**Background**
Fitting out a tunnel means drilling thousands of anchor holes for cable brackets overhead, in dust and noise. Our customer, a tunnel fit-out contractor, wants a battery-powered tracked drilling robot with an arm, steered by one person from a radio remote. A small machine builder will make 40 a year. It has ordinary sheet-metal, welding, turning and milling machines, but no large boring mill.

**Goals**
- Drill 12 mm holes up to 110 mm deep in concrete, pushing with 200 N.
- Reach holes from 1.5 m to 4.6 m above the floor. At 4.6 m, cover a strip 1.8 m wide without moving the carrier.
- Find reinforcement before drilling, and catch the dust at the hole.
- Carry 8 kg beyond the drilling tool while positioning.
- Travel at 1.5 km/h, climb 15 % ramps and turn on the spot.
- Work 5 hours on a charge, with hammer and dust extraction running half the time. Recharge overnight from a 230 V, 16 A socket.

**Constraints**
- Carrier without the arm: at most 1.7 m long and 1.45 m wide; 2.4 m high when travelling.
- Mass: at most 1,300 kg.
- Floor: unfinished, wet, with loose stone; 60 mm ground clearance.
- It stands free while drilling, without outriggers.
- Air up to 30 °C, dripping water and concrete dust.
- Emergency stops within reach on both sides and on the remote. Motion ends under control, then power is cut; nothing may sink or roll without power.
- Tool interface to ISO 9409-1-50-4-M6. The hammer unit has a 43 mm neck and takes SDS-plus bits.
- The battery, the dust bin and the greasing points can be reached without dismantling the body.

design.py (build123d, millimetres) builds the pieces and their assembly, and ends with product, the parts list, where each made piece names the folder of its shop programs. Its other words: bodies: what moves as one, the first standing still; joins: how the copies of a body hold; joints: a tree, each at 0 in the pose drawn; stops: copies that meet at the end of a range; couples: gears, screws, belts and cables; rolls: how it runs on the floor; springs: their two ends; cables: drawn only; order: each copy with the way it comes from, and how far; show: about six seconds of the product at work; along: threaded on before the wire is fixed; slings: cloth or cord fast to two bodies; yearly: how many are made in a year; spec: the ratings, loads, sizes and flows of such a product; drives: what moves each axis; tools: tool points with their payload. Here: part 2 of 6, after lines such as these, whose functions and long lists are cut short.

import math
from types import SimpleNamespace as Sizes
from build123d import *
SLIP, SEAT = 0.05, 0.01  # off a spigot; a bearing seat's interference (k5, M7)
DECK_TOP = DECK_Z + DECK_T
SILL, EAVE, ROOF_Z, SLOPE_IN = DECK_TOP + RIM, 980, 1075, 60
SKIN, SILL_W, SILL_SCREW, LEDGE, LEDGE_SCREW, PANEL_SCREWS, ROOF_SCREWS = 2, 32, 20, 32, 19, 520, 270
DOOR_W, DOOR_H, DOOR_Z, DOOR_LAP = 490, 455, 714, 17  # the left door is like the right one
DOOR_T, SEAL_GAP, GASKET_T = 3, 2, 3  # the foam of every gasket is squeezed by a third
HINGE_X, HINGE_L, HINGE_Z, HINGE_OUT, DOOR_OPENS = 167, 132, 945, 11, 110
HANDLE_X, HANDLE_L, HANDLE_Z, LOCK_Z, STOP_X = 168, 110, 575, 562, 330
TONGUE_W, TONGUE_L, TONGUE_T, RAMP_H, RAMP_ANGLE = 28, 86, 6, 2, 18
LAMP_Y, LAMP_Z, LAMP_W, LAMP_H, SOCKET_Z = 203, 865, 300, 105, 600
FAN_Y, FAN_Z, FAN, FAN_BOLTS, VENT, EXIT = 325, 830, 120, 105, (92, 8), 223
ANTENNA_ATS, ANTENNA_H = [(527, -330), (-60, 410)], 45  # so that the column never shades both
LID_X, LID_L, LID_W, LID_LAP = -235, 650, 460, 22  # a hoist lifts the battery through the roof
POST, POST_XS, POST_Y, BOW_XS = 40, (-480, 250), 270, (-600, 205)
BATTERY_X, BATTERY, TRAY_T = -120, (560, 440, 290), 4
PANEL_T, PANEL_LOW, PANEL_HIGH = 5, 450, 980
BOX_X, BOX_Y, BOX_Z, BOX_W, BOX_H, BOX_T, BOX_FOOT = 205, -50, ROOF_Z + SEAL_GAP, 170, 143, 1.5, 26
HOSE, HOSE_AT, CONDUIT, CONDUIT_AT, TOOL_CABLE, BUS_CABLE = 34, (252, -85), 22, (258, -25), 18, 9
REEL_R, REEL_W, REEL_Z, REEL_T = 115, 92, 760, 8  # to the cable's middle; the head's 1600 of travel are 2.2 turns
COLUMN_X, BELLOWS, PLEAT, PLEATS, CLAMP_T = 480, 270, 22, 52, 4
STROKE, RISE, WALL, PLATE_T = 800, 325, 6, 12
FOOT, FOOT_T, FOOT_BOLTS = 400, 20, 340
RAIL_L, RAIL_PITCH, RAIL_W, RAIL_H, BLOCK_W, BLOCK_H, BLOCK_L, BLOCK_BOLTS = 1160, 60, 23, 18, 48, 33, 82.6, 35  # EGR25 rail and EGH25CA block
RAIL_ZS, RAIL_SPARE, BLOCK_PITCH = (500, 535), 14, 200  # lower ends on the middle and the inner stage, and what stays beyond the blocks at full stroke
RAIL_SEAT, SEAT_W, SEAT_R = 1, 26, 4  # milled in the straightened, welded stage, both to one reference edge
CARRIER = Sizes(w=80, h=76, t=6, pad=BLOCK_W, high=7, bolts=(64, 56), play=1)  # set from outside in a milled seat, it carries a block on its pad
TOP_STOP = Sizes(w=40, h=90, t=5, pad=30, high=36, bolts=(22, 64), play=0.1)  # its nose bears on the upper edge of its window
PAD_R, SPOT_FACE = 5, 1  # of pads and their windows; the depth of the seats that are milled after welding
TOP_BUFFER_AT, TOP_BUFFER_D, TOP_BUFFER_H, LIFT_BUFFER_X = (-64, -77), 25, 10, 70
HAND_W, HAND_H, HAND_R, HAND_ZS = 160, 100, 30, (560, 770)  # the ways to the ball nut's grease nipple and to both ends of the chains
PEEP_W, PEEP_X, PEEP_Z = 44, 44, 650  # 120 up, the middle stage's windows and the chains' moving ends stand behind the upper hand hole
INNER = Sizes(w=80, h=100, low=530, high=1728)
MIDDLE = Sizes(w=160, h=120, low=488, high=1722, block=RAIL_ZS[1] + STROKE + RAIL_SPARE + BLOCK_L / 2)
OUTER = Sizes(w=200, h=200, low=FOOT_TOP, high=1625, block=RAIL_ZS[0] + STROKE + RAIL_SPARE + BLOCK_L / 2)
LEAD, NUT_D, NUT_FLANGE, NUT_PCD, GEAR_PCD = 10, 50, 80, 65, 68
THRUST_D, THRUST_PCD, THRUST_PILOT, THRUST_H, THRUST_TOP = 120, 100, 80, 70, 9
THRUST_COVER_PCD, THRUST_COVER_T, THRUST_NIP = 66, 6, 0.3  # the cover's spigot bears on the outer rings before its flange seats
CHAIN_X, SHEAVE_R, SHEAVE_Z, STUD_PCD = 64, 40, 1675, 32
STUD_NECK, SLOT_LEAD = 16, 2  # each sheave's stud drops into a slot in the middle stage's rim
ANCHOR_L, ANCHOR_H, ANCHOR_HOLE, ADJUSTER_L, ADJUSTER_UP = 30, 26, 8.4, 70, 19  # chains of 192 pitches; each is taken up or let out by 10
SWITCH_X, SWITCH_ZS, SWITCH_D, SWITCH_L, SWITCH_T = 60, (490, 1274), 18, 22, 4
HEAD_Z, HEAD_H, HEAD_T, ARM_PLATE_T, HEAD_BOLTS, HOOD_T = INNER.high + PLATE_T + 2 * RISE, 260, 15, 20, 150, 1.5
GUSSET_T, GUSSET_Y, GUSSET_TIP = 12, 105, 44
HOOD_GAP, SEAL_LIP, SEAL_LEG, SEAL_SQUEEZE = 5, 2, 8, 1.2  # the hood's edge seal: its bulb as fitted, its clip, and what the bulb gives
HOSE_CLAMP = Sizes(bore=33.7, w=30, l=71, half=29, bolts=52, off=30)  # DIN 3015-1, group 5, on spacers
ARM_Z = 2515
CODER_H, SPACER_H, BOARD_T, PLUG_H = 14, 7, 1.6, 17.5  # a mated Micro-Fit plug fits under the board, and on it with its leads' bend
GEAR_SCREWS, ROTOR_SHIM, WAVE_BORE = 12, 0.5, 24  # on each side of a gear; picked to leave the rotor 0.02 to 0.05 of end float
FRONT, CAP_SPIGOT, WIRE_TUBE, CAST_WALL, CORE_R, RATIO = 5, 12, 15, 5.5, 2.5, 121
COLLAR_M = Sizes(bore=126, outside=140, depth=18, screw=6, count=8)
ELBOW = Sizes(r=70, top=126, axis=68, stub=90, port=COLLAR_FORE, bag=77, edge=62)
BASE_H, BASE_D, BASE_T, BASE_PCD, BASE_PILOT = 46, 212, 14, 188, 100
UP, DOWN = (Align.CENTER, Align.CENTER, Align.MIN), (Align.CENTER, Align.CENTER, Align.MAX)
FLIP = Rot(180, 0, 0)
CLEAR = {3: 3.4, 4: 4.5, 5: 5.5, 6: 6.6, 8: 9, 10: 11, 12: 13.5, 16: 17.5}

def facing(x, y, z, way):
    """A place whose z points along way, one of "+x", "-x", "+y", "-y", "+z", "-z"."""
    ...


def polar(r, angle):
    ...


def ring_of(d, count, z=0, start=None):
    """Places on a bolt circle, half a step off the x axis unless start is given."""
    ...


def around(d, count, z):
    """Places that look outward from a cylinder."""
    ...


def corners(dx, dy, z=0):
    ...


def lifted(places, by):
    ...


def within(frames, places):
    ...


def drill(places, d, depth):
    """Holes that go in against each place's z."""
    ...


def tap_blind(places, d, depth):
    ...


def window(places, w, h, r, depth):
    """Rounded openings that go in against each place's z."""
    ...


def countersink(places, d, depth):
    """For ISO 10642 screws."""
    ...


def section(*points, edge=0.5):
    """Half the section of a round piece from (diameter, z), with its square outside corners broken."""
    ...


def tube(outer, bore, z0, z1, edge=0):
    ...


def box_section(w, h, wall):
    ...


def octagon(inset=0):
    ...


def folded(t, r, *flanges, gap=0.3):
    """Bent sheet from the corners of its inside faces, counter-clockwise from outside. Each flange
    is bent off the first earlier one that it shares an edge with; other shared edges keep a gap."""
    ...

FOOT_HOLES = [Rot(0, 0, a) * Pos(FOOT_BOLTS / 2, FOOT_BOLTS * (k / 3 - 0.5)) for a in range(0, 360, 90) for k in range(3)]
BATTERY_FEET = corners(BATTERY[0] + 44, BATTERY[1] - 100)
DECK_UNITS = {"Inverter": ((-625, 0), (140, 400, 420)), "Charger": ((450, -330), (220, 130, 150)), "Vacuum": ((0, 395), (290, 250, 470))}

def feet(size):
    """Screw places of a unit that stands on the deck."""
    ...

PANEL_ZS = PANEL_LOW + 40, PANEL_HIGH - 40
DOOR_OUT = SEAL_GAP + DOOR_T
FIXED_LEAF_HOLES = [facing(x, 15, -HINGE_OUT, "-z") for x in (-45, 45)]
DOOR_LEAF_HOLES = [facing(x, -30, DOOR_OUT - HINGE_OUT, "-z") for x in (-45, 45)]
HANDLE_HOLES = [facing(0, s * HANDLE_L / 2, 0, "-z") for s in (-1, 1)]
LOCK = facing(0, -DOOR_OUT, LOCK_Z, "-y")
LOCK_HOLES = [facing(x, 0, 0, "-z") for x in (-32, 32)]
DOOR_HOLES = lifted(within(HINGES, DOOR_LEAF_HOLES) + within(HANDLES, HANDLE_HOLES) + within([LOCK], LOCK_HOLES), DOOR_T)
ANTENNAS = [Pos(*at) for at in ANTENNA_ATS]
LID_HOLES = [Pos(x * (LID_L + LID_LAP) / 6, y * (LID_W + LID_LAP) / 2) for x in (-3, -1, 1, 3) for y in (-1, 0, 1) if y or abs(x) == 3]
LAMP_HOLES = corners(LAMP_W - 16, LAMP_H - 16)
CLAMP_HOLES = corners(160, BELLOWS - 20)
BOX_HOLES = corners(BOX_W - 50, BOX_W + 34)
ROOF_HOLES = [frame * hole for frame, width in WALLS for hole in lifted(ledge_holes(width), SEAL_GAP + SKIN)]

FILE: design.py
def make_roof():
    with BuildPart() as roof:
        with BuildSketch():
            Polygon(*octagon(SLOPE_IN), align=None)
            with Locations((COLUMN_X, 0)):
                RectangleRounded(BELLOWS - 2 * PLEAT - 4, BELLOWS - 2 * PLEAT - 4, 8, mode=Mode.SUBTRACT)
            with Locations((BOX_X, BOX_Y)):
                RectangleRounded(BOX_W - 10, BOX_W - 10, 10, mode=Mode.SUBTRACT)
            with Locations((LID_X, 0)):
                RectangleRounded(LID_L, LID_W, 10, mode=Mode.SUBTRACT)
        extrude(amount=-SKIN)
        drill(lifted(ROOF_HOLES, -ROOF_Z) + within([Pos(COLUMN_X, 0)], CLAMP_HOLES), CLEAR[5], SKIN)
        drill(within([Pos(BOX_X, BOX_Y)], BOX_HOLES) + within([Pos(LID_X, 0)], LID_HOLES), 6.4, SKIN)  # clinch nuts
        drill(ANTENNAS, 22.5, SKIN)
    return roof.part


def make_door():
    with BuildPart() as door:
        with BuildSketch(Plane.XZ.offset(SEAL_GAP)):
            with Locations((0, DOOR_Z)):
                RectangleRounded(DOOR_W, DOOR_H, 6)
        extrude(amount=DOOR_T)
        drill(DOOR_HOLES, CLEAR[5], DOOR_T)
        drill([LOCK], 22.5, DOOR_T)
    return door.part


def make_door_gasket():
    with BuildPart() as gasket:
        with BuildSketch():
            RectangleRounded(DOOR_W - 4, DOOR_H - 4, 6)
            RectangleRounded(DOOR_W - 2 * DOOR_LAP + 4, DOOR_H - 2 * DOOR_LAP + 4, 6, mode=Mode.SUBTRACT)
        extrude(amount=GASKET_T)
    return gasket.part


def make_hinge_leaf():
    """The wall's half of a friction hinge: x along the pin, y up, z out of the wall."""
    with BuildPart() as leaf:
        with Locations((0, 6.2, 0)):
            Box(HINGE_L, 18, HINGE_OUT, align=(Align.CENTER, Align.MIN, Align.MAX))
        with Locations(*((s * 0.375 * HINGE_L, 0) for s in (-1, 1))):
            Cylinder(6, HINGE_L / 4, rotation=(0, 90, 0))
            Box(HINGE_L / 4, 7, 4, align=(Align.CENTER, Align.MIN, Align.MAX))
        Cylinder(3, HINGE_L - 4, rotation=(0, 90, 0))
        drill(FIXED_LEAF_HOLES, 5, 8)
    return leaf.part


def make_door_leaf():
    """The door's half, whose lug meets the other half when the door stands open."""
    with BuildPart() as leaf:
        with Locations((0, -6.2, 0)):
            Box(HINGE_L, 32, HINGE_OUT - DOOR_OUT, align=(Align.CENTER, Align.MAX, Align.MAX))
        with BuildSketch(Plane.YZ):
            Circle(6)
            Polygon((0, 0), polar(9, DOOR_OPENS), (-12, 0), (-12, -4), (0, -4), align=None)
            Circle(3 + SLIP, mode=Mode.SUBTRACT)
        extrude(amount=HINGE_L / 4 - 0.2, both=True)
        drill(DOOR_LEAF_HOLES, 5, 6)
    return leaf.part


def make_handle():
    with BuildPart() as handle:
        with BuildLine(Plane.YZ):
            FilletPolyline((-HANDLE_L / 2, 0), (-HANDLE_L / 2, 32), (HANDLE_L / 2, 32), (HANDLE_L / 2, 0), radius=14)
        with BuildSketch():
            with Locations((0, -HANDLE_L / 2)):
                Circle(6)
        sweep()
        drill(HANDLE_HOLES, 5, 10)
    return handle.part


def make_lock_case():
    with BuildPart() as case:
        with BuildSketch():
            RectangleRounded(90, 66, 8)
        extrude(amount=8)
        chamfer(case.edges().group_by(Axis.Z)[-1], 2)
        Cylinder(11, 5, align=DOWN)
        drill([Pos(0, 0, 8)], 14, 13)
        drill([Pos(0, 0, 8)], 28, 3)
        drill(LOCK_HOLES, 5, 7)
    return case.part


def make_lock_spindle():
    with BuildPart() as spindle:
        revolve(section((0, -DOOR_OUT - SKIN), (14 - SLIP, -DOOR_OUT - SKIN), (14 - SLIP, 5.1), (27, 5.1), (27, 11), (0, 11), edge=0))
        with Locations((0, 0, 11)):
            Box(6, 24, 9, align=UP)
        with Locations((0, 0, -DOOR_OUT - SKIN)):
            Box(8, 8, TONGUE_T, align=DOWN)
        drill([facing(0, 0, -DOOR_OUT - SKIN - TONGUE_T, "-z")], 5, 10)
    return spindle.part


def make_lock_tongue(ramps=True):
    """Its ramps draw the door onto the gasket."""
    edge, run = TONGUE_W / 2, RAMP_H / math.tan(math.radians(RAMP_ANGLE))
    with BuildPart() as tongue:
        with BuildSketch():
            with Locations((0, edge - TONGUE_L / 2)):
                RectangleRounded(TONGUE_W, TONGUE_L, 3)
            Rectangle(8.2, 8.2, mode=Mode.SUBTRACT)
        extrude(amount=TONGUE_T)
        if ramps:
            with BuildSketch(Plane.XZ):
                Polygon((edge, TONGUE_T - RAMP_H), (edge, TONGUE_T), (edge - run, TONGUE_T), align=None)
                mirror(about=Plane.YZ)
            extrude(amount=TONGUE_L, both=True, mode=Mode.SUBTRACT)
    return tongue.part


def make_stop_button():
    with BuildPart() as button:
        revolve(section((0, -42), (22, -42), (22, 0), (58, 0), (58, 3), (30, 4), (28, 16), (44, 17), (44, 25), (32, 31), (0, 33), edge=0))
    return button.part


def make_reset_button():
    with BuildPart() as button:
        revolve(section((0, -42), (22, -42), (22, 0), (30, 0), (30, 10), (24, 10), (24, 9), (0, 9), edge=0))
    return button.part


def make_range_sensor():
    with BuildPart() as sensor:
        revolve(section((0, -42), (22, -42), (22, 0), (40, 0), (40, 22), (34, 26), (0, 26), edge=0))
    return sensor.part


def make_antenna():
    """Its foot seals on the roof, which is its ground plane."""
    with BuildPart() as antenna:
        revolve(section((0, -14), (22, -14), (22, 0), (36, 0), (36, 8), (28, 12), (24, ANTENNA_H), (0, ANTENNA_H), edge=0))
        fillet(antenna.edges().group_by(Axis.Z)[-1], 8)
    return antenna.part


def make_charge_socket():
    with BuildPart() as socket:
        revolve(section((0, -40), (40, -40), (40, 0), (60, 0), (60, 4), (50, 5), (50, 16), (40, 16), (40, 13), (0, 13), edge=0))
    return socket.part


def make_lamp():
    with BuildPart() as lamp:
        with BuildSketch():
            RectangleRounded(LAMP_W - 4, LAMP_H - 4, 4)
        extrude(amount=3)
        with BuildSketch():
            RectangleRounded(LAMP_W - 36, LAMP_H - 32, 4)
        extrude(amount=-45)
        with BuildSketch(Plane.XY.offset(3)):
            RectangleRounded(LAMP_W - 96, LAMP_H - 52, 4)
        extrude(amount=-4, mode=Mode.SUBTRACT)
        drill(lifted(LAMP_HOLES, 3), CLEAR[4], 3)
    return lamp.part


def make_lamp_lens():
    with BuildPart() as lens:
        with BuildSketch(Plane.XY.offset(-1)):
            RectangleRounded(LAMP_W - 96, LAMP_H - 52, 4)
        extrude(amount=5)
    return lens.part


def make_lamp_bezel():
    with BuildPart() as bezel:
        with BuildSketch():
            RectangleRounded(LAMP_W, LAMP_H, 5)
            RectangleRounded(LAMP_W - 32, LAMP_H - 30, 4, mode=Mode.SUBTRACT)
        extrude(amount=SKIN)
        drill(lifted(LAMP_HOLES, SKIN), CLEAR[4], SKIN)
    return bezel.part


def make_fan():
    with BuildPart() as fan:
        with BuildSketch():
            RectangleRounded(FAN, FAN, 6)
            Circle(FAN / 2 - 3, mode=Mode.SUBTRACT)
            Circle(22)
            with PolarLocations(39, 7):
                Rectangle(44, 5, rotation=20)
        extrude(amount=-38)
        drill(corners(FAN_BOLTS, FAN_BOLTS), 4, 12)
    return fan.part


def make_deck_box():
    """Top, the two walls across y, and their feet."""
    x, y, top, foot = BOX_W / 2 - BOX_T, BOX_W / 2 - BOX_T, BOX_H - BOX_T, BOX_W / 2 + BOX_FOOT
    rows = [(-foot, 0), (-y, 0), (-y, top), (y, top), (y, 0), (foot, 0)]
    with BuildPart() as box:
        add(folded(BOX_T, BOX_T, *([(-x, *a), (x, *a), (x, *b), (-x, *b)] for a, b in zip(rows, rows[1:]))))
        drill([Pos(px - BOX_X, py - BOX_Y, BOX_H) for px, py in (HOSE_AT, CONDUIT_AT)], 40.5, BOX_T)  # M40 glands
        drill(lifted(BOX_HOLES, BOX_T), CLEAR[5], BOX_T)
        drill(lifted(SERVICE_HOLES, BOX_T), CLEAR[5], BOX_T)
        drill([SERVICE], 30, BOX_T)
    return box.part


SERVICE = facing(14, -BOX_W / 2, BOX_H / 2, "-y")
SERVICE_HOLES = within([SERVICE], [facing(0, y, 0, "-z") for y in (-45, 45)])


def make_deck_box_end():
    with BuildPart() as end:
        with BuildSketch():
            RectangleRounded(BOX_H, BOX_W, 2 * BOX_T)
        extrude(amount=BOX_T)
    return end.part


def make_service_panel():
    with BuildPart() as panel:
        with BuildSketch():
            RectangleRounded(115, 120, 6)
        extrude(amount=10)
        with Locations((-28, 26, 10), (14, 30, 10), (22, -24, 10)):
            Cylinder(13, 10, align=UP)
        drill([Pos(-28, 26, 20), Pos(14, 30, 20), Pos(22, -24, 20)], 19, 14)
        drill([facing(0, y, 0, "-z") for y in (-45, 45)], 5, 8)
    return panel.part


def make_grommet(d, sheet):
    """Closes round cables of d, in a hole that is 10 wider."""
    with BuildPart() as grommet:
        revolve(section((d, -sheet - 3.5), (d + 13, -sheet - 3.5), (d + 13, -sheet), (d + 10, -sheet), (d + 10, 0), (d + 16, 0), (d + 14, 5), (d, 5), edge=0))
    return grommet.part


def make_hose_gland():
    """Its cap nut clamps the lower end of the stretch hose."""
    with BuildPart() as gland:
        revolve(section((HOSE, -12), (40, -12), (40, 0), (50, 0), (50, 20), (42, 26), (HOSE, 26), edge=0))
    return gland.part


def make_cable_guide():  # without its four rollers and its wiper lip
    with BuildPart() as guide:
        revolve(section((CONDUIT + 0.2, -12), (40, -12), (40, 0), (54, 0), (54, 20), (46, 26), (CONDUIT + 8, 26), (CONDUIT + 0.2, 14), edge=0))
    return guide.part


GLAND_NECK, GLAND_OUT, GLAND_DOWN = 10, 36, 56


def make_cable_gland(d):
    with BuildPart() as gland:
        revolve(section((0, -GLAND_NECK), (32, -GLAND_NECK), (32, 0), (38, 0), (38, 22), (26, 32), (0, 32), edge=0))
        drill([Pos(0, 0, 32)], d, 32 + GLAND_NECK)
    return gland.part


def make_conduit_gland():
    """Its mouth looks down, along -y, and clamps the sheath against the reel's pull."""
    mouth = facing(0, -GLAND_DOWN, GLAND_OUT, "-y")
    with BuildPart() as gland:
        revolve(section((0, -GLAND_NECK), (32, -GLAND_NECK), (32, 0), (42, 0), (42, GLAND_OUT + 14), (28, GLAND_OUT + 21), (0, GLAND_OUT + 21), edge=0))
        with Locations(mouth):
            Cylinder(17, GLAND_DOWN, align=DOWN)
            Cylinder(20, 22, align=DOWN)
        drill([Pos(0, 0, -GLAND_NECK) * FLIP], 26, GLAND_NECK + GLAND_OUT + 12)
        drill([mouth], CONDUIT, GLAND_DOWN)
    return gland.part


# ---------------------------------------------------------------- supply and controls
# Units on the control panel: x, z, and width, height, depth
PANEL_UNITS = {"Computer": ((-340, 880), (200, 140, 70)), "Converter": ((-110, 890), (140, 100, 50)), "Radio receiver": ((45, 890), (80, 100, 40)),
               "Lift drive": ((165, 880), (70, 140, 70)), "Track drive": ((-340, 560), (200, 130, 55)), "Bus bar": ((-340, 720), (160, 50, 40)),
               "Main contactor": ((-135, 560), (60, 66, 70)), "Second contactor": ((-30, 560), (60, 66, 70)), "Isolator": ((75, 560), (60, 70, 80)),
               "Main fuse": ((175, 560), (50, 110, 40)), "Tilt sensor": ((170, 720), (50, 40, 25)), "Safety relay": ((-178, 715), (90, 100, 70))}
PANEL = facing(0, -POST_Y - POST / 2 - PANEL_T, 0, "-y")
SAFETY_AT, SAFETY_W, SAFETY_H, STANDOFF_H = (-50, 730), 120, 80, 12
SAFETY_HOLES = [Pos(x * (SAFETY_W / 2 - 5), y * (SAFETY_H / 2 - 5)) for x in (-1, 0, 1) for y in (-1, 1)]
SAFETY_SOCKETS = {name: (22 * (k % 5) - 44, 25 if k < 5 else -25) for k, name in enumerate((
    "supply", "computer", "radio", "tilt", "range sensors", "safety relay", "lamps", "fans", "limit switches"))}
PANEL_WINDOW, WINDOW_W, WINDOW_H = (60, 660), 150, 50
JUNCTION, MAINS_SWITCH = (90, 70, 60), (160, 70, 60)
BACK_UNITS = {"Junction box": ((60, 792), JUNCTION), "Mains switch": ((-200, 792), MAINS_SWITCH)}  # what carries 230 V is on the panel's back
OUTLET_AT, MAINS_AT = (Pos(*at, -PANEL_T) * FLIP for at, _ in BACK_UNITS.values())
EAR, UNIT_FOOT = 3, 5


def ears(size):
    return [Pos(s * (size[0] / 2 + 9), 0) for s in (-1, 1)]


EAR_HOLES = [Pos(*at) * ear for at, size in [*PANEL_UNITS.values(), *BACK_UNITS.values()] for ear in ears(size)]


def make_control_panel():
    with BuildPart() as panel:
        with BuildSketch():
            with Locations((sum(POST_XS) / 2, (PANEL_LOW + PANEL_HIGH) / 2)):
                RectangleRounded(POST_XS[1] - POST_XS[0] + POST, PANEL_HIGH - PANEL_LOW, 8)
            with Locations(PANEL_WINDOW):
                SlotOverall(WINDOW_W, WINDOW_H, mode=Mode.SUBTRACT)
        extrude(amount=-PANEL_T)
        drill([Pos(x, z) for x in POST_XS for z in PANEL_ZS], CLEAR[6], PANEL_T)
        drill(EAR_HOLES, 5, PANEL_T)
        drill(within([Pos(*SAFETY_AT)], SAFETY_HOLES), 4.2, PANEL_T)
    return panel.part


def make_edge_strip():
    """Lines the window that the battery's cables pass."""
    with BuildPart() as strip:
        for z, height, lip in ((0, 2, 6), (-PANEL_T, PANEL_T, 0), (-PANEL_T - 2, 2, 3)):
            with BuildSketch(Plane.XY.offset(z)):
                SlotOverall(WINDOW_W + lip, WINDOW_H + lip)
                SlotOverall(WINDOW_W - 5, WINDOW_H - 5, mode=Mode.SUBTRACT)
            extrude(amount=height)
    return strip.part


def make_panel_unit(name):
    """A bought case with two ears; the larger ones have cooling ribs."""
    w, h, depth = size = {**PANEL_UNITS, **BACK_UNITS}[name][1]
    with BuildPart() as unit:
        with BuildSketch():
            RectangleRounded(w, h, 5)
        extrude(amount=depth)
        with BuildSketch():
            SlotOverall(w + 34, 18)
        extrude(amount=EAR)
        drill(lifted(ears(size), EAR), CLEAR[5], EAR)
        if w * h > 12000:
            with Locations((0, h / 4, depth)):
                with GridLocations(14, 0, w // 14 - 1, 1):
                    Box(7, h / 2, 10, align=DOWN, mode=Mode.SUBTRACT)
    return unit.part


def make_safety_board():
    with BuildPart() as board:
        with BuildSketch():
            RectangleRounded(SAFETY_W, SAFETY_H, 3)
        extrude(amount=BOARD_T)
        drill(lifted(SAFETY_HOLES, BOARD_T), 3.2, BOARD_T)
    return board.part


POLES = [(x, -60, BATTERY[2]) for x in (220, 140)]
BATTERY_EYES = [Pos(0, y, BATTERY[2]) for y in (-150, 150)]


def make_battery():
    length, width, height = BATTERY
    with BuildPart() as pack:
        with BuildSketch():
            RectangleRounded(length, width, 8)
        extrude(amount=height)
        with GridLocations(0, width - 100, 1, 2):
            Box(length + 76, 50, 5, align=UP)
        drill(lifted(BATTERY_FEET, 5), CLEAR[8], 5)
        with Locations(*POLES):
            Cylinder(13, 12, align=UP)
        drill(BATTERY_EYES, 12, 24)
    return pack.part


BIN, BIN_Z, SUCTION_Z, BLOW_Z, SPIGOT_X = (240, 230, 180), 100, 315, 400, 170  # the bin lies above the left door's sill


def make_deck_unit(name):
    length, width, height = size = DECK_UNITS[name][1]
    case = 350 if name == "Vacuum" else height
    with BuildPart() as unit:
        with BuildSketch():
            RectangleRounded(*((length, width + 50) if width > length else (length + 50, width)), 8)
        extrude(amount=UNIT_FOOT)
        with BuildSketch():
            RectangleRounded(length, width, 8)
        extrude(amount=case)
        if name == "Vacuum":  # motor head, suction and exhaust spigots, and the bin's bay
            revolve(section((0, case), (width - 20, case), (width - 30, height - 30), (width - 110, height), (0, height), edge=0))
            with Locations(facing(0, 0, SUCTION_Z, "+x"), facing(0, 0, BLOW_Z, "-x")):
                Cylinder(22, SPIGOT_X, align=UP)
            with Locations((0, (width - BIN[1]) / 2, BIN_Z)):
                Box(BIN[0] + 2, BIN[1], BIN[2] + 2, align=UP, mode=Mode.SUBTRACT)
        drill(lifted(feet(size), UNIT_FOOT), CLEAR[6], UNIT_FOOT)
    return unit.part


def make_dust_bin():
    """Latched into the vacuum, it pulls out through the left door with its bag; it is drawn shut"""
    face = DECK_UNITS["Vacuum"][1][1] / 2
    with BuildPart() as drawer:
        with Locations((0, face - BIN[1] / 2, BIN_Z)):
            Box(*BIN, align=UP)
            with Locations((0, 0, 3)):
                Box(BIN[0] - 6, BIN[1] - 6, BIN[2], align=UP, mode=Mode.SUBTRACT)
        with Locations((0, face + 2, BIN_Z + BIN[2] / 2)):
            Box(BIN[0] + 20, 4, BIN[2] + 20)
            with Locations((0, 10, 50)):
                Box(120, 16, 10)
    return drawer.part


REEL = facing(CONDUIT_AT[0], CONDUIT_AT[1] + REEL_R, REEL_Z, "+x")  # x down, y toward the left front post
REEL_BACK = POST_Y - POST / 2 - CONDUIT_AT[1] - REEL_R
REEL_HOLES = [facing(REEL_Z - z, REEL_BACK - REEL_T, POST_XS[1] - CONDUIT_AT[0], "-y") for z in PANEL_ZS]
SLIP_RING = Sizes(d=110, low=REEL_W / 2 + 4 + REEL_T, length=50)


def make_reel_bracket():
    """Wall bracket, axle and slip ring case."""
    (low, _, seat), (high, _, _) = (hole.position for hole in REEL_HOLES)
    with BuildPart() as bracket:
        with BuildSketch(Plane.XY.offset(SLIP_RING.low)):
            Circle(SLIP_RING.d / 2 + 5)
            Polygon((-SLIP_RING.d / 2, 0), (SLIP_RING.d / 2, 0), (REEL_R, REEL_BACK), (-REEL_R, REEL_BACK), align=None)
        extrude(amount=-REEL_T)
        with Locations(((low + high) / 2, REEL_BACK, SLIP_RING.low)):
            Box(low - high + POST, REEL_T, SLIP_RING.low - seat + POST / 2, align=(Align.CENTER, Align.MAX, Align.MAX))
        end = SLIP_RING.low + SLIP_RING.length
        revolve(section((0, -REEL_W / 2 - 4), (44, -REEL_W / 2 - 4), (44, -REEL_W / 2 - 0.2), (30, -REEL_W / 2 - 0.2), (30, REEL_W / 2 + 0.2), (44, REEL_W / 2 + 0.2), (44, SLIP_RING.low), (SLIP_RING.d, SLIP_RING.low), (SLIP_RING.d, end), (0, end), edge=0))
        drill(REEL_HOLES, CLEAR[6], REEL_T)
    return bracket.part


def make_reel_drum():
    h, core, rim = REEL_W / 2, 2 * REEL_R - CONDUIT, 2 * REEL_R + 60
    with BuildPart() as drum:
        revolve(section((30.1, -h), (rim, -h), (rim, 2 - h), (core, 2 - h), (core, h - 2), (rim, h - 2), (rim, h), (30.1, h), edge=0))
    return drum.part


# ---------------------------------------------------------------- column
HALVES = [Rot(0, 0, 0), Rot(0, 0, 180)]
BLOCK_HOLES = corners(BLOCK_BOLTS, BLOCK_BOLTS, BLOCK_H)
RAIL_HOLES = [Pos(0, y) for y in range(40, RAIL_L, RAIL_PITCH)]
ON_Y = [half * facing(0, RAIL_SEAT - MIDDLE.h / 2, 0, "-y") for half in HALVES]  # rail seats: y up, z outward
ON_X = [half * Rot(0, 0, 90) * facing(0, RAIL_SEAT - INNER.w / 2, 0, "-y") for half in HALVES]
MIDDLE_RAILS, INNER_RAILS = ([seat * Pos(0, z) for seat in seats] for seats, z in zip((ON_Y, ON_X), RAIL_ZS))
BLOCK_PAIR = [Pos(0, 0), Pos(0, BLOCK_PITCH)]
OUTER_BLOCKS, MIDDLE_BLOCKS = (within([seat * Pos(0, stage.block) for seat in seats], BLOCK_PAIR) for seats, stage in ((ON_Y, OUTER), (ON_X, MIDDLE)))
OUTER_CARRIERS, MIDDLE_CARRIERS = (lifted(blocks, BLOCK_H + CARRIER.high) for blocks in (OUTER_BLOCKS, MIDDLE_BLOCKS))  # on their seats, z outward
CARRIER_SEAT = CARRIER.w + 2 * CARRIER.play, CARRIER.h + 2 * CARRIER.play, PAD_R + CARRIER.play
TOP_STOPS = [half * facing(TOP_BUFFER_AT[0], -OUTER.h / 2, MIDDLE.low + STROKE + TOP_BUFFER_H + TOP_STOP.pad / 2, "-y") for half in HALVES]
SHEAVES = [half * facing(CHAIN_X, 0, SHEAVE_Z, "+x") for half in HALVES]
STUD_WALL = MIDDLE.w / 2 - CHAIN_X
STUD_HOLES = ring_of(STUD_PCD, 3, STUD_WALL, 0)  # one under the slot, and one on each side
SWITCHES = [facing(SWITCH_X, -OUTER.h / 2, z, "-y") for z in SWITCH_ZS]
HAND_HOLES = [facing(0, OUTER.h / 2, z, "+y") for z in HAND_ZS]
PEEP_HOLES = [facing(x, MIDDLE.h / 2, PEEP_Z, "+y") for x in (-PEEP_X, PEEP_X)]
SWITCH_HOLES = [Pos(0, y) for y in (-18, 18)]
NUT_HOLES = [Pos(*polar(NUT_PCD / 2, a)) for a in (-45, 0, 45, 135, 180, 225)]
BUFFERS = [half * Pos(LIFT_BUFFER_X, 0) for half in HALVES]
TOP_BUFFERS = [half * Pos(*TOP_BUFFER_AT, PLATE_T) for half in HALVES]
FIXED_ANCHORS, MOVING_ANCHORS = ([Pos(x, y) for x in (CHAIN_X, -CHAIN_X)] for y in (-SHEAVE_R, SHEAVE_R))  # each on its strand's line
THRUST_COVER_HOLES = ring_of(THRUST_COVER_PCD, 4, THRUST_TOP)
BEARING_Z = DECK_TOP - 30  # the pair of 7205 under the foot plate
GEAR_Z = DECK_TOP - THRUST_H


def stage_tube(stage):
    return extrude(Pos(0, 0, stage.low) * box_section(stage.w, stage.h, WALL), amount=stage.high - stage.low)


def seat_outlines(rails):
    """The two rails' pockets. Each rail is pushed against the long side that lies toward the same flank of the tube."""
    aside = (SEAT_W - RAIL_W) / 2
    with BuildSketch(*(Plane(rail * Pos(s * aside, RAIL_L / 2)) for rail, s in zip(rails, (1, -1)))) as seats:
        RectangleRounded(SEAT_W, RAIL_L + 2 * SEAT_R, SEAT_R)
    return seats.sketch


def pad_window(size):
    return size.pad + 2 * size.play, size.pad + 2 * size.play, PAD_R + size.play


def carrier_seats(carriers):
    window(lifted(carriers, SPOT_FACE), *CARRIER_SEAT, SPOT_FACE)
    window(carriers, *pad_window(CARRIER), WALL)
    drill(within(carriers, corners(*CARRIER.bolts)), 6, WALL)


def make_outer_stage():
    with BuildPart() as stage:
        stage_tube(OUTER)
        carrier_seats(OUTER_CARRIERS)
        window(TOP_STOPS, *pad_window(TOP_STOP), WALL)
        drill(within(TOP_STOPS, corners(*TOP_STOP.bolts)), 6, WALL)
        drill(within(SWITCHES, SWITCH_HOLES), 4, WALL)
        drill(SWITCHES, SWITCH_D + 1, WALL)
        window(HAND_HOLES, HAND_W, HAND_H, HAND_R, WALL)
    return stage.part


def stud_slot():
    """About the stud's axis, and open toward -x, past the tube's rim. The chain's pull seats the stud on its round floor."""
    rim, flare = MIDDLE.high - SHEAVE_Z, STUD_NECK / 2
    flank = [(0, STUD_NECK / 2), (SLOT_LEAD - rim, STUD_NECK / 2), (SLOT_LEAD - rim - flare, STUD_NECK / 2 + flare), (-rim - STUD_NECK, STUD_NECK / 2 + flare)]
    with BuildSketch() as slot:
        Polygon(*flank, *((x, -y) for x, y in flank[::-1]), align=None)
        Circle(STUD_NECK / 2)
    return slot.face()


def make_middle_stage():
    with BuildPart() as stage:
        stage_tube(MIDDLE)
        extrude(seat_outlines(MIDDLE_RAILS), amount=RAIL_SEAT, mode=Mode.SUBTRACT)
        drill(within(MIDDLE_RAILS, RAIL_HOLES), 6, WALL)
        carrier_seats(MIDDLE_CARRIERS)
        window(PEEP_HOLES, PEEP_W, HAND_H, 2 * PAD_R, WALL)
        for at in lifted(SHEAVES, STUD_WALL):
            extrude(at * stud_slot(), amount=-WALL, mode=Mode.SUBTRACT)
        drill(within(SHEAVES, STUD_HOLES), 5, WALL)
    return stage.part


def make_inner_stage():
    with BuildPart() as stage:
        stage_tube(INNER)
        extrude(seat_outlines(INNER_RAILS), amount=RAIL_SEAT, mode=Mode.SUBTRACT)
        drill(within(INNER_RAILS, RAIL_HOLES), 6, WALL)
    return stage.part


def screw_seat(flange, pilot, t, rough):
    """Under a stage's end plate, square to its guides: the face and the H8 bore for a flange and its pilot. Rough, there is only a smaller hole."""
    drill([FLIP], pilot - 6 * rough, t)
    if not rough:
        drill([FLIP], flange + 4, SPOT_FACE)


def make_foot_plate(rough=False):
    with BuildPart() as plate:
        with BuildSketch():
            RectangleRounded(FOOT, FOOT, 20)
        extrude(amount=FOOT_T)
        screw_seat(THRUST_D, THRUST_PILOT, FOOT_T, rough)
        drill(lifted(FOOT_HOLES, FOOT_T), CLEAR[16], FOOT_T)
        drill(ring_of(THRUST_PCD, 4, FOOT_T, 0) + lifted(BUFFERS, FOOT_T), 8, FOOT_T)
        drill(lifted(FIXED_ANCHORS, FOOT_T), ANCHOR_HOLE, FOOT_T)
    return plate.part


def make_nut_plate(rough=False):
    w, (x, y) = MIDDLE.w + 8, TOP_BUFFER_AT
    with BuildPart() as plate:
        with BuildSketch():
            RectangleRounded(w, MIDDLE.h + 30, 4)
            with Locations(*(half * Pos(x, y + 7) for half in HALVES)):  # ears under the top buffers
                RectangleRounded(TOP_STOP.pad, 40, 8)
            with Locations((w / 2, -SHEAVE_R), (-w / 2, -SHEAVE_R)):  # the chains' fixed strands pass here
                RectangleRounded(w - 2 * CHAIN_X + 20, 22, 6, mode=Mode.SUBTRACT)
        extrude(amount=PLATE_T)
        screw_seat(NUT_FLANGE, NUT_D, PLATE_T, rough)
        drill(lifted(NUT_HOLES, PLATE_T), 8, PLATE_T)
        drill(TOP_BUFFERS, 6, PLATE_T)
    return plate.part


def make_anchor_plate():
    w = MIDDLE.w - 2 * WALL - 4
    with BuildPart() as plate:
        with BuildSketch():
            RectangleRounded(w, INNER.h + 2, 6)
            with Locations((w / 2, -INNER.h / 2), (-w / 2, -INNER.h / 2)):  # the chains' fixed strands pass here
                RectangleRounded(w - 2 * CHAIN_X + 20, INNER.h - 2 * SHEAVE_R + 22, 6, mode=Mode.SUBTRACT)
            Circle(28, mode=Mode.SUBTRACT)
        extrude(amount=PLATE_T)
        drill(lifted(MOVING_ANCHORS, PLATE_T), ANCHOR_HOLE, PLATE_T)
    return plate.part


def make_top_flange():
    with BuildPart() as flange:
        with BuildSketch():
            RectangleRounded(HEAD_BOLTS + 40, HEAD_BOLTS + 40, 15)
            Circle(20, mode=Mode.SUBTRACT)
        extrude(amount=PLATE_T)
        drill(corners(HEAD_BOLTS, HEAD_BOLTS, PLATE_T), 10, PLATE_T)
    return flange.part


def rail_outline(play):
    w, h = RAIL_W / 2 + play, RAIL_H + play
    half = [(w, 0), (w, 6), (w - 2.5, 8.5), (w - 2.5, 12), (w, 14.5), (w, h)]
    return Polygon(*half, *((-x, z) for x, z in half[::-1]), align=None, mode=Mode.SUBTRACT if play else Mode.ADD)


def make_rail():
    with BuildPart() as rail:
        with BuildSketch(Plane.XZ):
            rail_outline(0)
        extrude(amount=-RAIL_L)
        drill(lifted(RAIL_HOLES, RAIL_H), 7, RAIL_H)
        drill(lifted(RAIL_HOLES, RAIL_H), 11, 9)
    return rail.part


def make_rail_block():
    with BuildPart() as block:
        with BuildSketch(Plane.XZ):
            with Locations((0, BLOCK_H)):
                Rectangle(BLOCK_W, BLOCK_H - 7, align=(Align.CENTER, Align.MAX))
            rail_outline(0.03)
        extrude(amount=BLOCK_L / 2, both=True)
        drill(BLOCK_HOLES, 6, 9)
    return block.part

def flanged_pad(size, stock=0):
    """A flange under z = 0, and on it the pad that goes through a tube's window."""
    with BuildPart() as piece:
        with BuildSketch():
            RectangleRounded(size.w, size.h, PAD_R)
        extrude(amount=-size.t)
        with BuildSketch():
            RectangleRounded(size.pad, size.pad, PAD_R)
        extrude(amount=size.high + stock)
        drill(corners(*size.bolts), CLEAR[6], size.t)
    return piece.part


def make_block_carrier(stock=0):
    """Its pad is ground to the depth from seat to block, gauged through the window. The second rail's carriers are tightened last, after a run through the stroke."""
    with BuildPart() as carrier:
        add(flanged_pad(CARRIER, stock))
        drill(corners(BLOCK_BOLTS, BLOCK_BOLTS, CARRIER.high + stock), CLEAR[6], CARRIER.high + stock + CARRIER.t)
    return carrier.part


def make_top_stop():
    """A buffer of the nut plate lands on its nose with its whole face, and touches no block."""
    return flanged_pad(TOP_STOP)


def make_ball_screw():
    top = MIDDLE.low + STROKE + 80
    with BuildPart() as screw:
        revolve(section((0, GEAR_Z - 45), (20, GEAR_Z - 45), (20, BEARING_Z - 14), (25, BEARING_Z - 14), (25, BEARING_Z), (25 + SEAT, BEARING_Z), (25 + SEAT, DECK_TOP), (32, DECK_TOP), (32, top), (0, top), edge=0))
        with Locations((10, 0, GEAR_Z - 24)):  # DIN 6885 key seat
            Box(7, 6, 32, mode=Mode.SUBTRACT)
    return screw.part


def make_key():
    with BuildPart() as key:
        Box(6, 6, 32)
    return key.part


def make_ball_nut():
    with BuildPart() as nut:
        revolve(section((32.1, -14), (NUT_FLANGE, -14), (NUT_FLANGE, 0), (NUT_D - SLIP, 0), (NUT_D - SLIP, 76), (32.1, 76)))
        Box(NUT_FLANGE, 62, 160, mode=Mode.INTERSECT)
        drill(NUT_HOLES, CLEAR[8], 14)
        with Locations(facing(0, 31, -7, "+y")):  # the grease nipple looks at the hand holes
            Cylinder(3.25, 12, align=UP)
    return nut.part


def make_thrust_housing():
    """Its pilot and flange lie in the foot plate's bored seat; the gear motor hangs on it."""
    pilot, under = THRUST_PILOT - SLIP, SPOT_FACE - 12
    with BuildPart() as housing:
        revolve(section((52, THRUST_TOP), (52, -30), (46, -30), (46, -THRUST_H), (82, -THRUST_H), (82, under), (THRUST_D, under), (THRUST_D, SPOT_FACE), (pilot, SPOT_FACE), (pilot, THRUST_TOP), edge=1))
        drill(ring_of(THRUST_PCD, 4, SPOT_FACE, 0), CLEAR[8], 12)
        tap_blind(THRUST_COVER_HOLES, 5, 12)
        tap_blind(within([Pos(0, 0, -THRUST_H) * FLIP], ring_of(GEAR_PCD, 4)), 6, 14)
    return housing.part


def make_thrust_cover():
    """Clamps the outer rings of the 7205 pair on the housing's shoulder."""
    low, rim = THRUST_TOP + THRUST_NIP, THRUST_PILOT - 2
    with BuildPart() as cover:
        revolve(section((44, 0), (52 - 2 * SLIP, 0), (52 - 2 * SLIP, low), (rim, low), (rim, low + THRUST_COVER_T), (33, low + THRUST_COVER_T), (33, low), (44, low)))
        drill(lifted(THRUST_COVER_HOLES, THRUST_NIP + THRUST_COVER_T), CLEAR[5], THRUST_COVER_T)
    return cover.part


def make_lift_motor():
    """Hollow-shaft angle gearbox, with the servo and its brake toward -y."""
    with BuildPart() as unit:
        Cylinder(23 - SLIP / 2, 4, align=UP)
        Box(90, 90, 130, align=DOWN)
        drill([Pos(0, 0, 4)], 32, 64)
        drill([Pos(0, 0, -50)], 38, 10)
        with BuildSketch(Plane(facing(0, -45, -88, "-y"))):
            RectangleRounded(80, 80, 10)
        extrude(amount=215)
        drill(ring_of(GEAR_PCD, 4), CLEAR[6], 10)
        drill(ring_of(GEAR_PCD, 4, -10), 12, 120)
    return unit.part


def make_lift_motor_shaft():
    with BuildPart() as shaft:
        revolve(section((0, -59.9), (37, -59.9), (37, -50.1), (32 - SLIP, -50.1), (32 - SLIP, 4), (20.02, 4), (20.02, -48), (0, -48), edge=0))
        with Locations((10, 0, 4)):
            Box(5.6, 6, 52, align=DOWN, mode=Mode.SUBTRACT)
    return shaft.part


def make_sheave():
    tread, rim, seat = 2 * SHEAVE_R - 8, 2 * SHEAVE_R + 2, 28 - SEAT
    with BuildPart() as sheave:
        revolve(section((seat, -5.5), (rim, -5.5), (rim, -4.3), (tread, -4.3), (tread, 4.3), (rim, 4.3), (rim, 5.5), (24, 5.5), (24, 4), (seat, 4), edge=0.3))
    return sheave.part


def make_sheave_stud():
    with BuildPart() as stud:
        revolve(section((0, -5), (12 + SEAT, -5), (12 + SEAT, 4), (STUD_NECK - SLIP, 4), (STUD_NECK - SLIP, STUD_WALL), (45, STUD_WALL), (45, STUD_WALL + 4), (0, STUD_WALL + 4)))
        drill(lifted(STUD_HOLES, 4), CLEAR[5], 4)
    return stud.part


def make_chain_anchor(stud):
    """Stud and comb lie on the chain's line: 17 MPa in the thread when drilling, 59 at the lift's rated force, and it yields at 23 kN, above the chain's strength."""
    with BuildPart() as anchor:
        revolve(section((0, -stud), (8, -stud), (8, 0), (14, 0), (14, ANCHOR_H), (0, ANCHOR_H), edge=0))
        with Locations(*((0, y, 10) for y in (-7, 7))):  # flats for a spanner
            Box(14, 3, ANCHOR_H, align=UP, mode=Mode.SUBTRACT)
    return anchor.part


def make_limit_switch():
    """Goes in from outside, and senses the nut plate's edge without touching it."""
    with BuildPart() as switch:
        with BuildSketch():
            SlotOverall(50, 26, rotation=90)
        extrude(amount=SWITCH_T)
        Cylinder(SWITCH_D / 2, SWITCH_L, align=DOWN)
        drill(lifted(SWITCH_HOLES, SWITCH_T), CLEAR[4], SWITCH_T)
    return switch.part


def make_bellows():
    """Pleats between two flat cuffs, each with a straight neck for its clamp."""
    height, valley, neck, cloth = HEAD_Z - ROOF_Z, BELLOWS - 2 * PLEAT, 8, 1
    rows = [(0, valley), *((neck + (height - 2 * neck) * k / (2 * PLEATS), BELLOWS if k % 2 else valley) for k in range(2 * PLEATS + 1)), (height, valley)]
    square = lambda z, w: Wire.make_polygon([(w / 2, w / 2, z), (-w / 2, w / 2, z), (-w / 2, -w / 2, z), (w / 2, -w / 2, z)])
    with BuildPart() as bellows:
        add(Solid.make_loft([square(z, w) for z, w in rows], ruled=True))
        with Locations((0, 0, 0), (0, 0, height - cloth)):
            Box(BELLOWS, BELLOWS, cloth, align=UP)
        add(Solid.make_loft([square(z, w - 4 * cloth) for z, w in rows], ruled=True), mode=Mode.SUBTRACT)
        drill(lifted(CLAMP_HOLES, cloth) + lifted(CLAMP_HOLES, height), CLEAR[5], cloth)
    return bellows.part


def make_bellows_clamp():
    """Half a frame, pushed in from the side."""
    inner = BELLOWS - 2 * PLEAT + 2
    with BuildPart() as clamp:
        with BuildSketch():
            RectangleRounded(BELLOWS, BELLOWS, 4)
            RectangleRounded(inner, inner, 1, mode=Mode.SUBTRACT)
            with Locations((0, 0.5)):
                Rectangle(BELLOWS, BELLOWS, align=(Align.CENTER, Align.MIN), mode=Mode.INTERSECT)
        extrude(amount=CLAMP_T)
        drill(lifted(CLAMP_HOLES[1::2], CLAMP_T), 5, CLAMP_T)
    return clamp.part


# The head's frame: the column's axis, z from the underside of the head plate.
PLATE_BACK = BELLOWS / 2 - ARM_PLATE_T
GUSSET_STEPS = 50, 160
UNDER_SCREWS = [facing(x, y, 0, "-z") for x, y in [*((PLATE_BACK + ARM_PLATE_T / 2, y) for y in (-40, 40, -112, 112)), *((PLATE_BACK - step, s * GUSSET_Y) for s in (-1, 1) for step in GUSSET_STEPS)]]
FRONT_SCREWS = [facing(BELLOWS / 2, s * GUSSET_Y, HEAD_T + step, "+x") for s in (-1, 1) for step in GUSSET_STEPS]
HOOD_HALF, HOOD_TOP, HOOD_FRONT, HOOD_LOW = BELLOWS / 2 - SEAL_LIP, HEAD_H - SEAL_LIP, PLATE_BACK - HOOD_GAP, HEAD_T + HOOD_GAP
GUSSET_L, GUSSET_H = PLATE_BACK + HOOD_HALF - HOOD_T, HOOD_TOP - HEAD_T - HOOD_T
GUSSET_HOLES = [at for step in GUSSET_STEPS for at in (facing(step, 0, 0, "-y"), facing(0, step, 0, "-x"))]
GUSSET_TIPS = [facing(GUSSET_TIP / 2, GUSSET_H, 0, "+y"), facing(GUSSET_L, GUSSET_TIP / 2, 0, "+x")]
HOOD_SCREWS = [at for y in (-GUSSET_Y, GUSSET_Y) for at in (Pos(PLATE_BACK - GUSSET_TIP / 2, y, HOOD_TOP), facing(-HOOD_HALF, y, HEAD_T + GUSSET_TIP / 2, "-x"))]
ARM_SEAT = facing(BELLOWS / 2, 0, ARM_Z - HEAD_Z, "+x")
JUNCTION_AT = Pos(-60, 0, HEAD_T) * Rot(0, 0, 90)
CONDUIT_WAY, TOOL_WAY, BUS_WAY = facing(-HOOD_HALF, CONDUIT_AT[1], 54, "-x") * Rot(0, 0, -90), Pos(-60, 0, HOOD_TOP), facing(-HOOD_HALF, 32, 54, "-x")
HOSE_EYE, EYE_H, EYE_HOLES = Pos(10, 75, HOOD_TOP) * Rot(0, 0, 45), 135, ring_of(46, 3)
HOSE_SEAT, HOSE_CLAMP_HOLES = facing(-BELLOWS / 2, HOSE_AT[1], HEAD_T / 2, "-x"), [Pos(0, s * HOSE_CLAMP.bolts / 2) for s in (-1, 1)]
PLATE_EARTHS, HOOD_EARTH = [Pos(30, -45, HEAD_T), facing(PLATE_BACK, -45, 220, "-x")], facing(-HOOD_HALF, 70, 130, "+x")  # their seats are kept bare
BREATHER = facing(PLATE_BACK + ARM_PLATE_T / 2, -BELLOWS / 2, ARM_Z - HEAD_Z, "-y")
BREATHER_WAY = facing(PLATE_BACK, 16 - BELLOWS / 2, ARM_Z - HEAD_Z, "-x")  # from under the hood


def make_head_plate():
    with BuildPart() as plate:
        with BuildSketch():
            RectangleRounded(BELLOWS, BELLOWS, 3)
        extrude(amount=HEAD_T)
        drill(corners(HEAD_BOLTS, HEAD_BOLTS, HEAD_T), CLEAR[10], HEAD_T)
        drill(lifted(CLAMP_HOLES, HEAD_T), CLEAR[5], HEAD_T)
        drill(within([JUNCTION_AT], ears(JUNCTION)), 5, HEAD_T)
        drill(PLATE_EARTHS[:1], 6, HEAD_T)
        tap_blind(within([HOSE_SEAT], HOSE_CLAMP_HOLES), 6, 15)
        countersink(UNDER_SCREWS, 6, HEAD_T)
    return plate.part


def make_arm_plate():
    with BuildPart() as plate:
        with BuildSketch(Plane.YZ.offset(PLATE_BACK)):
            with Locations((0, (HEAD_T + HEAD_H) / 2)):
                RectangleRounded(BELLOWS, HEAD_H - HEAD_T, 3)
        extrude(amount=ARM_PLATE_T)
        drill([ARM_SEAT], BASE_PILOT, ARM_PLATE_T)
        drill(within([ARM_SEAT], ring_of(BASE_PCD, 4)), 10, ARM_PLATE_T)
        countersink(FRONT_SCREWS, 6, ARM_PLATE_T)
        tap_blind(lifted(UNDER_SCREWS[:4], -HEAD_T), 6, 22)
        tap_blind(PLATE_EARTHS[1:], 6, 11)
        drill([BREATHER], 12, 11)
        drill([BREATHER], 10.5, 22)
        drill([BREATHER_WAY], 6, ARM_PLATE_T / 2)
    return plate.part


def make_gusset():
    """From the corner between head plate and arm plate: x back, y up. Its tips are notched for the hood's seal."""
    clip, step = HOOD_GAP + SEAL_LEG + 1, SEAL_LIP + 2
    with BuildPart() as gusset:
        with BuildSketch():
            Polygon((0, 0), (GUSSET_L - step, 0), (GUSSET_L - step, clip), (GUSSET_L, clip + 1), (GUSSET_L, GUSSET_TIP),
                    (GUSSET_TIP, GUSSET_H), (clip + 1, GUSSET_H), (clip, GUSSET_H - step), (0, GUSSET_H - step), align=None)
        extrude(amount=GUSSET_T / 2, both=True)
        tap_blind(GUSSET_HOLES, 6, 22)
        tap_blind(GUSSET_TIPS, 5, 12)
    return gusset.part


def make_hood():
    """Top and back."""
    back, front, y, top = HOOD_T - HOOD_HALF, HOOD_FRONT, HOOD_HALF - HOOD_T, HOOD_TOP - HOOD_T
    with BuildPart() as hood:
        add(folded(HOOD_T, HOOD_T, [(back, -y, top), (front, -y, top), (front, y, top), (back, y, top)], [(back, -y, HOOD_LOW), (back, -y, top), (back, y, top), (back, y, HOOD_LOW)]))
        drill(HOOD_SCREWS + within([HOSE_EYE], EYE_HOLES), CLEAR[5], HOOD_T)
        drill([TOOL_WAY, CONDUIT_WAY, BUS_WAY], 32.5, HOOD_T)  # M32 glands
        drill([HOOD_EARTH * FLIP], 6, HOOD_T)  # a clinch stud
    return hood.part


def make_hood_side():
    with BuildPart() as side:
        with BuildSketch(Plane.XZ):
            with Locations((-HOOD_HALF, HOOD_LOW)):
                RectangleRounded(HOOD_HALF + HOOD_FRONT, HOOD_TOP - HOOD_LOW, 2 * HOOD_T, align=Align.MIN)
        extrude(amount=HOOD_T / 2, both=True)
    return side.part


def hood_block(grow, front, low, mode=Mode.ADD):
    """The hood as a block, its top, back and sides grown."""
    half = HOOD_HALF + grow
    with Locations((front, 0, low)):
        Box(front + half, 2 * half, HOOD_TOP + grow - low, align=(Align.MAX, Align.CENTER, Align.MIN), mode=mode)


def make_hood_seal():  # with a solid bulb
    """One ring round the hood's whole rim: it presses on the arm plate along the top and the sides, and on the head plate below."""
    front, low = PLATE_BACK + SEAL_SQUEEZE, HEAD_T - SEAL_SQUEEZE
    with BuildPart() as sheet:
        hood_block(0, HOOD_FRONT, HOOD_LOW)
        hood_block(-HOOD_T, HOOD_FRONT, HOOD_LOW, Mode.SUBTRACT)
    with BuildPart() as seal:
        hood_block(SEAL_LIP, front, low)
        hood_block(-HOOD_T - SEAL_LIP, front, low, Mode.SUBTRACT)
        hood_block(SEAL_LIP, HOOD_FRONT - SEAL_LEG, HOOD_LOW + SEAL_LEG, Mode.SUBTRACT)
        add(sheet.part, mode=Mode.SUBTRACT)
    return seal.part


def make_breather():
    """Its membrane lets the sealed head and arm breathe, and keeps water out."""
    with BuildPart() as vent:
        revolve(section((5, -8), (12, -8), (12, 0), (24, 0), (24, 7), (20, 9), (0, 9), (0, 6), (5, 6), edge=0))
    return vent.part


def make_hose_clamp():
    """One half; the hose runs along x."""
    with BuildPart() as half:
        with BuildSketch():
            RectangleRounded(HOSE_CLAMP.w, HOSE_CLAMP.l, 6)
        extrude(amount=HOSE_CLAMP.half)
        Cylinder(HOSE_CLAMP.bore / 2, HOSE_CLAMP.w, rotation=(0, 90, 0), mode=Mode.SUBTRACT)
        drill(lifted(HOSE_CLAMP_HOLES, HOSE_CLAMP.half), CLEAR[6], HOSE_CLAMP.half)
    return half.part


def make_hose_eye():
    with BuildPart() as eye:
        with BuildSketch(Plane.YZ):
            with Locations((0, EYE_H)):
                Circle(HOSE / 2 + 6)
                Circle(HOSE / 2 + 2, mode=Mode.SUBTRACT)
        extrude(amount=9, both=True)
        Cylinder(8, EYE_H - HOSE / 2 - 3, align=UP)
        Cylinder(30, 10, align=UP)
        drill([hole * FLIP for hole in EYE_HOLES], 5, 8)
    return eye.part


# ---------------------------------------------------------------- arm
def stub_of(j):
    return facing(j.stub, 0, j.axis, "+x")


def collar_screws(c, d=None):
    """Radial screws of a collar whose mouth is at z = 0, looking toward +z."""
    return around(d or c.outside, c.count, -c.depth / 2)


def socket(c, mouth):
    """The seat for the next part's spigot, with its lead-in and countersunk screws."""
    seat = section((0, 1), (c.bore + 3, 1), (c.bore, -0.5), (c.bore, -c.depth - 0.5), (0, -c.depth - 0.5), edge=0)
    add(Solid.revolve(seat, 360, Axis.Z).moved(mouth), mode=Mode.SUBTRACT)
    countersink(within([mouth], collar_screws(c)), c.screw, (c.outside - c.bore) / 2 + 1)


def spigot_holes(c, shoulder):
    drill(within([shoulder], collar_screws(c, c.bore + 1)), c.screw, c.screw + 3)


def cap_screws(j):
    return around(2 * j.r, 3, j.length - 4.5)


def crotch(stub):
    """The edges where a stub leaves its barrel."""
    return [e for e in edges(Select.NEW) if (e @ 0.5).X < stub - 1]


def tee(j, low, high, outer, stub_d, past=0):
    """A barrel with its stub: the outside of a joint's casting."""
    with BuildPart() as shape:
        with Locations((0, 0, low)):
            Cylinder(outer / 2, high - low, align=UP, rotation=(0, 0, 180))
        with Locations(facing(0, 0, j.axis, "+x")):
            Cylinder(stub_d / 2, j.stub + past, align=UP)
        fillet(crotch(j.stub), 3)
    return shape.part


def housing_room(j, stock=0, past=0):
    """What the core leaves free in a housing; stock stays on the faces that are bored."""
    room, wall_z, bore = 2 * (j.r - CAST_WALL), j.seat_z + 10, j.can + 1 - 2 * stock
    profile = section((0, FRONT - past), (j.gear - 2 * stock, FRONT - past), (j.gear - 2 * stock, j.seat_z - stock), (bore, j.seat_z - stock), (bore, wall_z), (room, wall_z), (room, j.length + past), (0, j.length + past), edge=0)
    cast = [v for v in profile.vertices() if v.X > bore / 2 + 0.1 and (v.Z == wall_z or stock and v.Z == j.seat_z - stock)]
    way = facing(0, 0, j.axis, "+x") * Solid.make_cylinder(j.port.bore / 2 - 3, j.stub + past)
    with BuildPart() as core:
        add(way)
        Cylinder(j.r - 0.5, j.length, align=UP, rotation=(0, 0, 180), mode=Mode.SUBTRACT)  # the wall round the gear
        fillet([e for e in edges(Select.NEW) if e.geom_type != GeomType.LINE], CORE_R)
        add(way.split(Plane.XY.offset(wall_z)))
        revolve(profile.fillet_2d(CORE_R, cast))
    return core.part


def make_housing(j):
    with BuildPart() as housing:
        add(tee(j, FRONT, j.length, 2 * j.r, j.port.outside))
        add(housing_room(j), mode=Mode.SUBTRACT)
        revolve(section((0, FRONT), (j.gear + 3, FRONT), (j.gear + 2, FRONT + 0.5), (j.gear + 2, FRONT + 6), (j.gear + 1, FRONT + 6), (j.gear, FRONT + 6.5), (0, FRONT + 6.5), edge=0), mode=Mode.SUBTRACT)  # seal seat
        revolve(section((0, j.length), (j.rear + 1, j.length), (j.rear, j.length - 1), (j.rear, j.length - CAP_SPIGOT - 1), (0, j.length - CAP_SPIGOT - 1), edge=0), mode=Mode.SUBTRACT)  # cap seat
        socket(j.port, stub_of(j))
        drill(ring_of(j.pcd, GEAR_SCREWS, j.seat_z + 10), j.bolt, 10)
        countersink(cap_screws(j), 3, 4.5)
    return housing.part


def elbow_shape(less=0, low=0, past=0):
    """The elbow casting's outside, or with less its room."""
    r, dome = ELBOW.r - less, ELBOW.top - ELBOW.r
    with BuildPart() as shape:
        with BuildSketch(Plane.XZ):
            with BuildLine():
                Polyline((0, dome + r), (0, low), (-r, low), (-r, dome))
                RadiusArc((-r, dome), (0, dome + r), r)
            make_face()
        revolve()
        with Locations(facing(0, 0, ELBOW.axis, "+x")):
            Cylinder(ELBOW.port.outside / 2 - less, ELBOW.stub + past, align=UP)
        if not less:
            fillet(crotch(ELBOW.stub), 3)
    return shape.part


ELBOW_WALL = 9


def make_elbow():
    with BuildPart() as elbow:
        add(elbow_shape())
        add(elbow_shape(ELBOW_WALL), mode=Mode.SUBTRACT)
        socket(COLLAR_M, FLIP)
        socket(ELBOW.port, stub_of(ELBOW))
    return elbow.part


def make_output_flange(j):
    c, hollow, pilot = j.collar, j.collar.bore - 2 * j.collar.screw - 3, j.cup + 1 - SLIP
    with BuildPart() as flange:
        revolve(section((WIRE_TUBE + SLIP, 0), (hollow, 0), (hollow, -c.depth), (c.bore - SLIP, -c.depth), (c.bore - SLIP, 0), (c.outside, 0), (c.outside, FRONT - 1), (c.bore, FRONT - 1), (c.bore, j.neck),
                        (pilot, j.neck), (pilot, j.neck + 2), (WIRE_TUBE + SLIP, j.neck + 2)))
        drill(ring_of(j.out_pcd, GEAR_SCREWS, j.neck, 0), CLEAR[j.out_bolt], j.neck)
        spigot_holes(c, Location())
    return flange.part


def make_circular_spline(j):
    with BuildPart() as spline:
        revolve(tube(j.ring, j.cup + 1, j.neck, j.race_z))
        drill(ring_of(j.out_pcd, GEAR_SCREWS, j.race_z, 0), CLEAR[j.out_bolt], j.spline)
    return spline.part


def make_flexspline(j):
    with BuildPart() as hat:
        revolve(section((j.cup - 1.4, j.neck + 3), (j.cup + 0.6, j.neck + 3), (j.cup + 0.6, j.shield_z - 1), (j.ring + 4, j.shield_z - 1), (j.ring + 4, j.shield_z - j.hat), (j.gear - SLIP, j.shield_z - j.hat), (j.gear - SLIP, j.shield_z), (j.cup - 1.4, j.shield_z), edge=0))
        drill(ring_of(j.pcd, GEAR_SCREWS, j.shield_z), CLEAR[j.bolt], j.hat)
    return hat.part


def make_wave_generator(j):
    with BuildPart() as wave:
        revolve(section((WAVE_BORE, j.neck + 4), (j.cup - 1.6, j.neck + 4), (j.cup - 1.6, j.race_z), (32, j.race_z), (32, j.race_z + 6), (WAVE_BORE, j.race_z + 6)))
    return wave.part


def race_track(j, play):
    """The V between the crossed roller bearing's rings."""
    d, z = j.ring + 2 + play, j.race_z + j.race / 2
    return [(d, j.race_z), (d, z - 2), (d + 4, z), (d, z + 2), (d, j.race_z + j.race)]


def make_inner_race(j):
    with BuildPart() as race:
        revolve(section((j.cup + 2, j.race_z), *race_track(j, 0), (j.cup + 2, j.race_z + j.race), edge=0))
        drill(within([Pos(0, 0, j.race_z) * FLIP], ring_of(j.out_pcd, GEAR_SCREWS, 0, 0)), j.out_bolt, j.race - 4)
    return race.part


def make_outer_race(j):
    with BuildPart() as race:
        revolve(section((j.gear - SLIP, j.race_z), *race_track(j, 0.1), (j.gear - SLIP, j.race_z + j.race), edge=0))
        drill(ring_of(j.pcd, GEAR_SCREWS, j.race_z + j.race), CLEAR[j.bolt], j.race)
    return race.part


def make_shield(j):
    z = j.shield_z
    with BuildPart() as shield:
        revolve(section((34, z), (j.gear - SLIP - 2, z), (j.gear - SLIP, z + 1), (j.gear - SLIP, z + 3), (45, z + 3), (45, z + 10), (37 - SEAT, z + 10), (37 - SEAT, z + 3), (34, z + 3)))
        drill(ring_of(j.pcd, GEAR_SCREWS, z + 3), CLEAR[j.bolt], 3)
    return shield.part
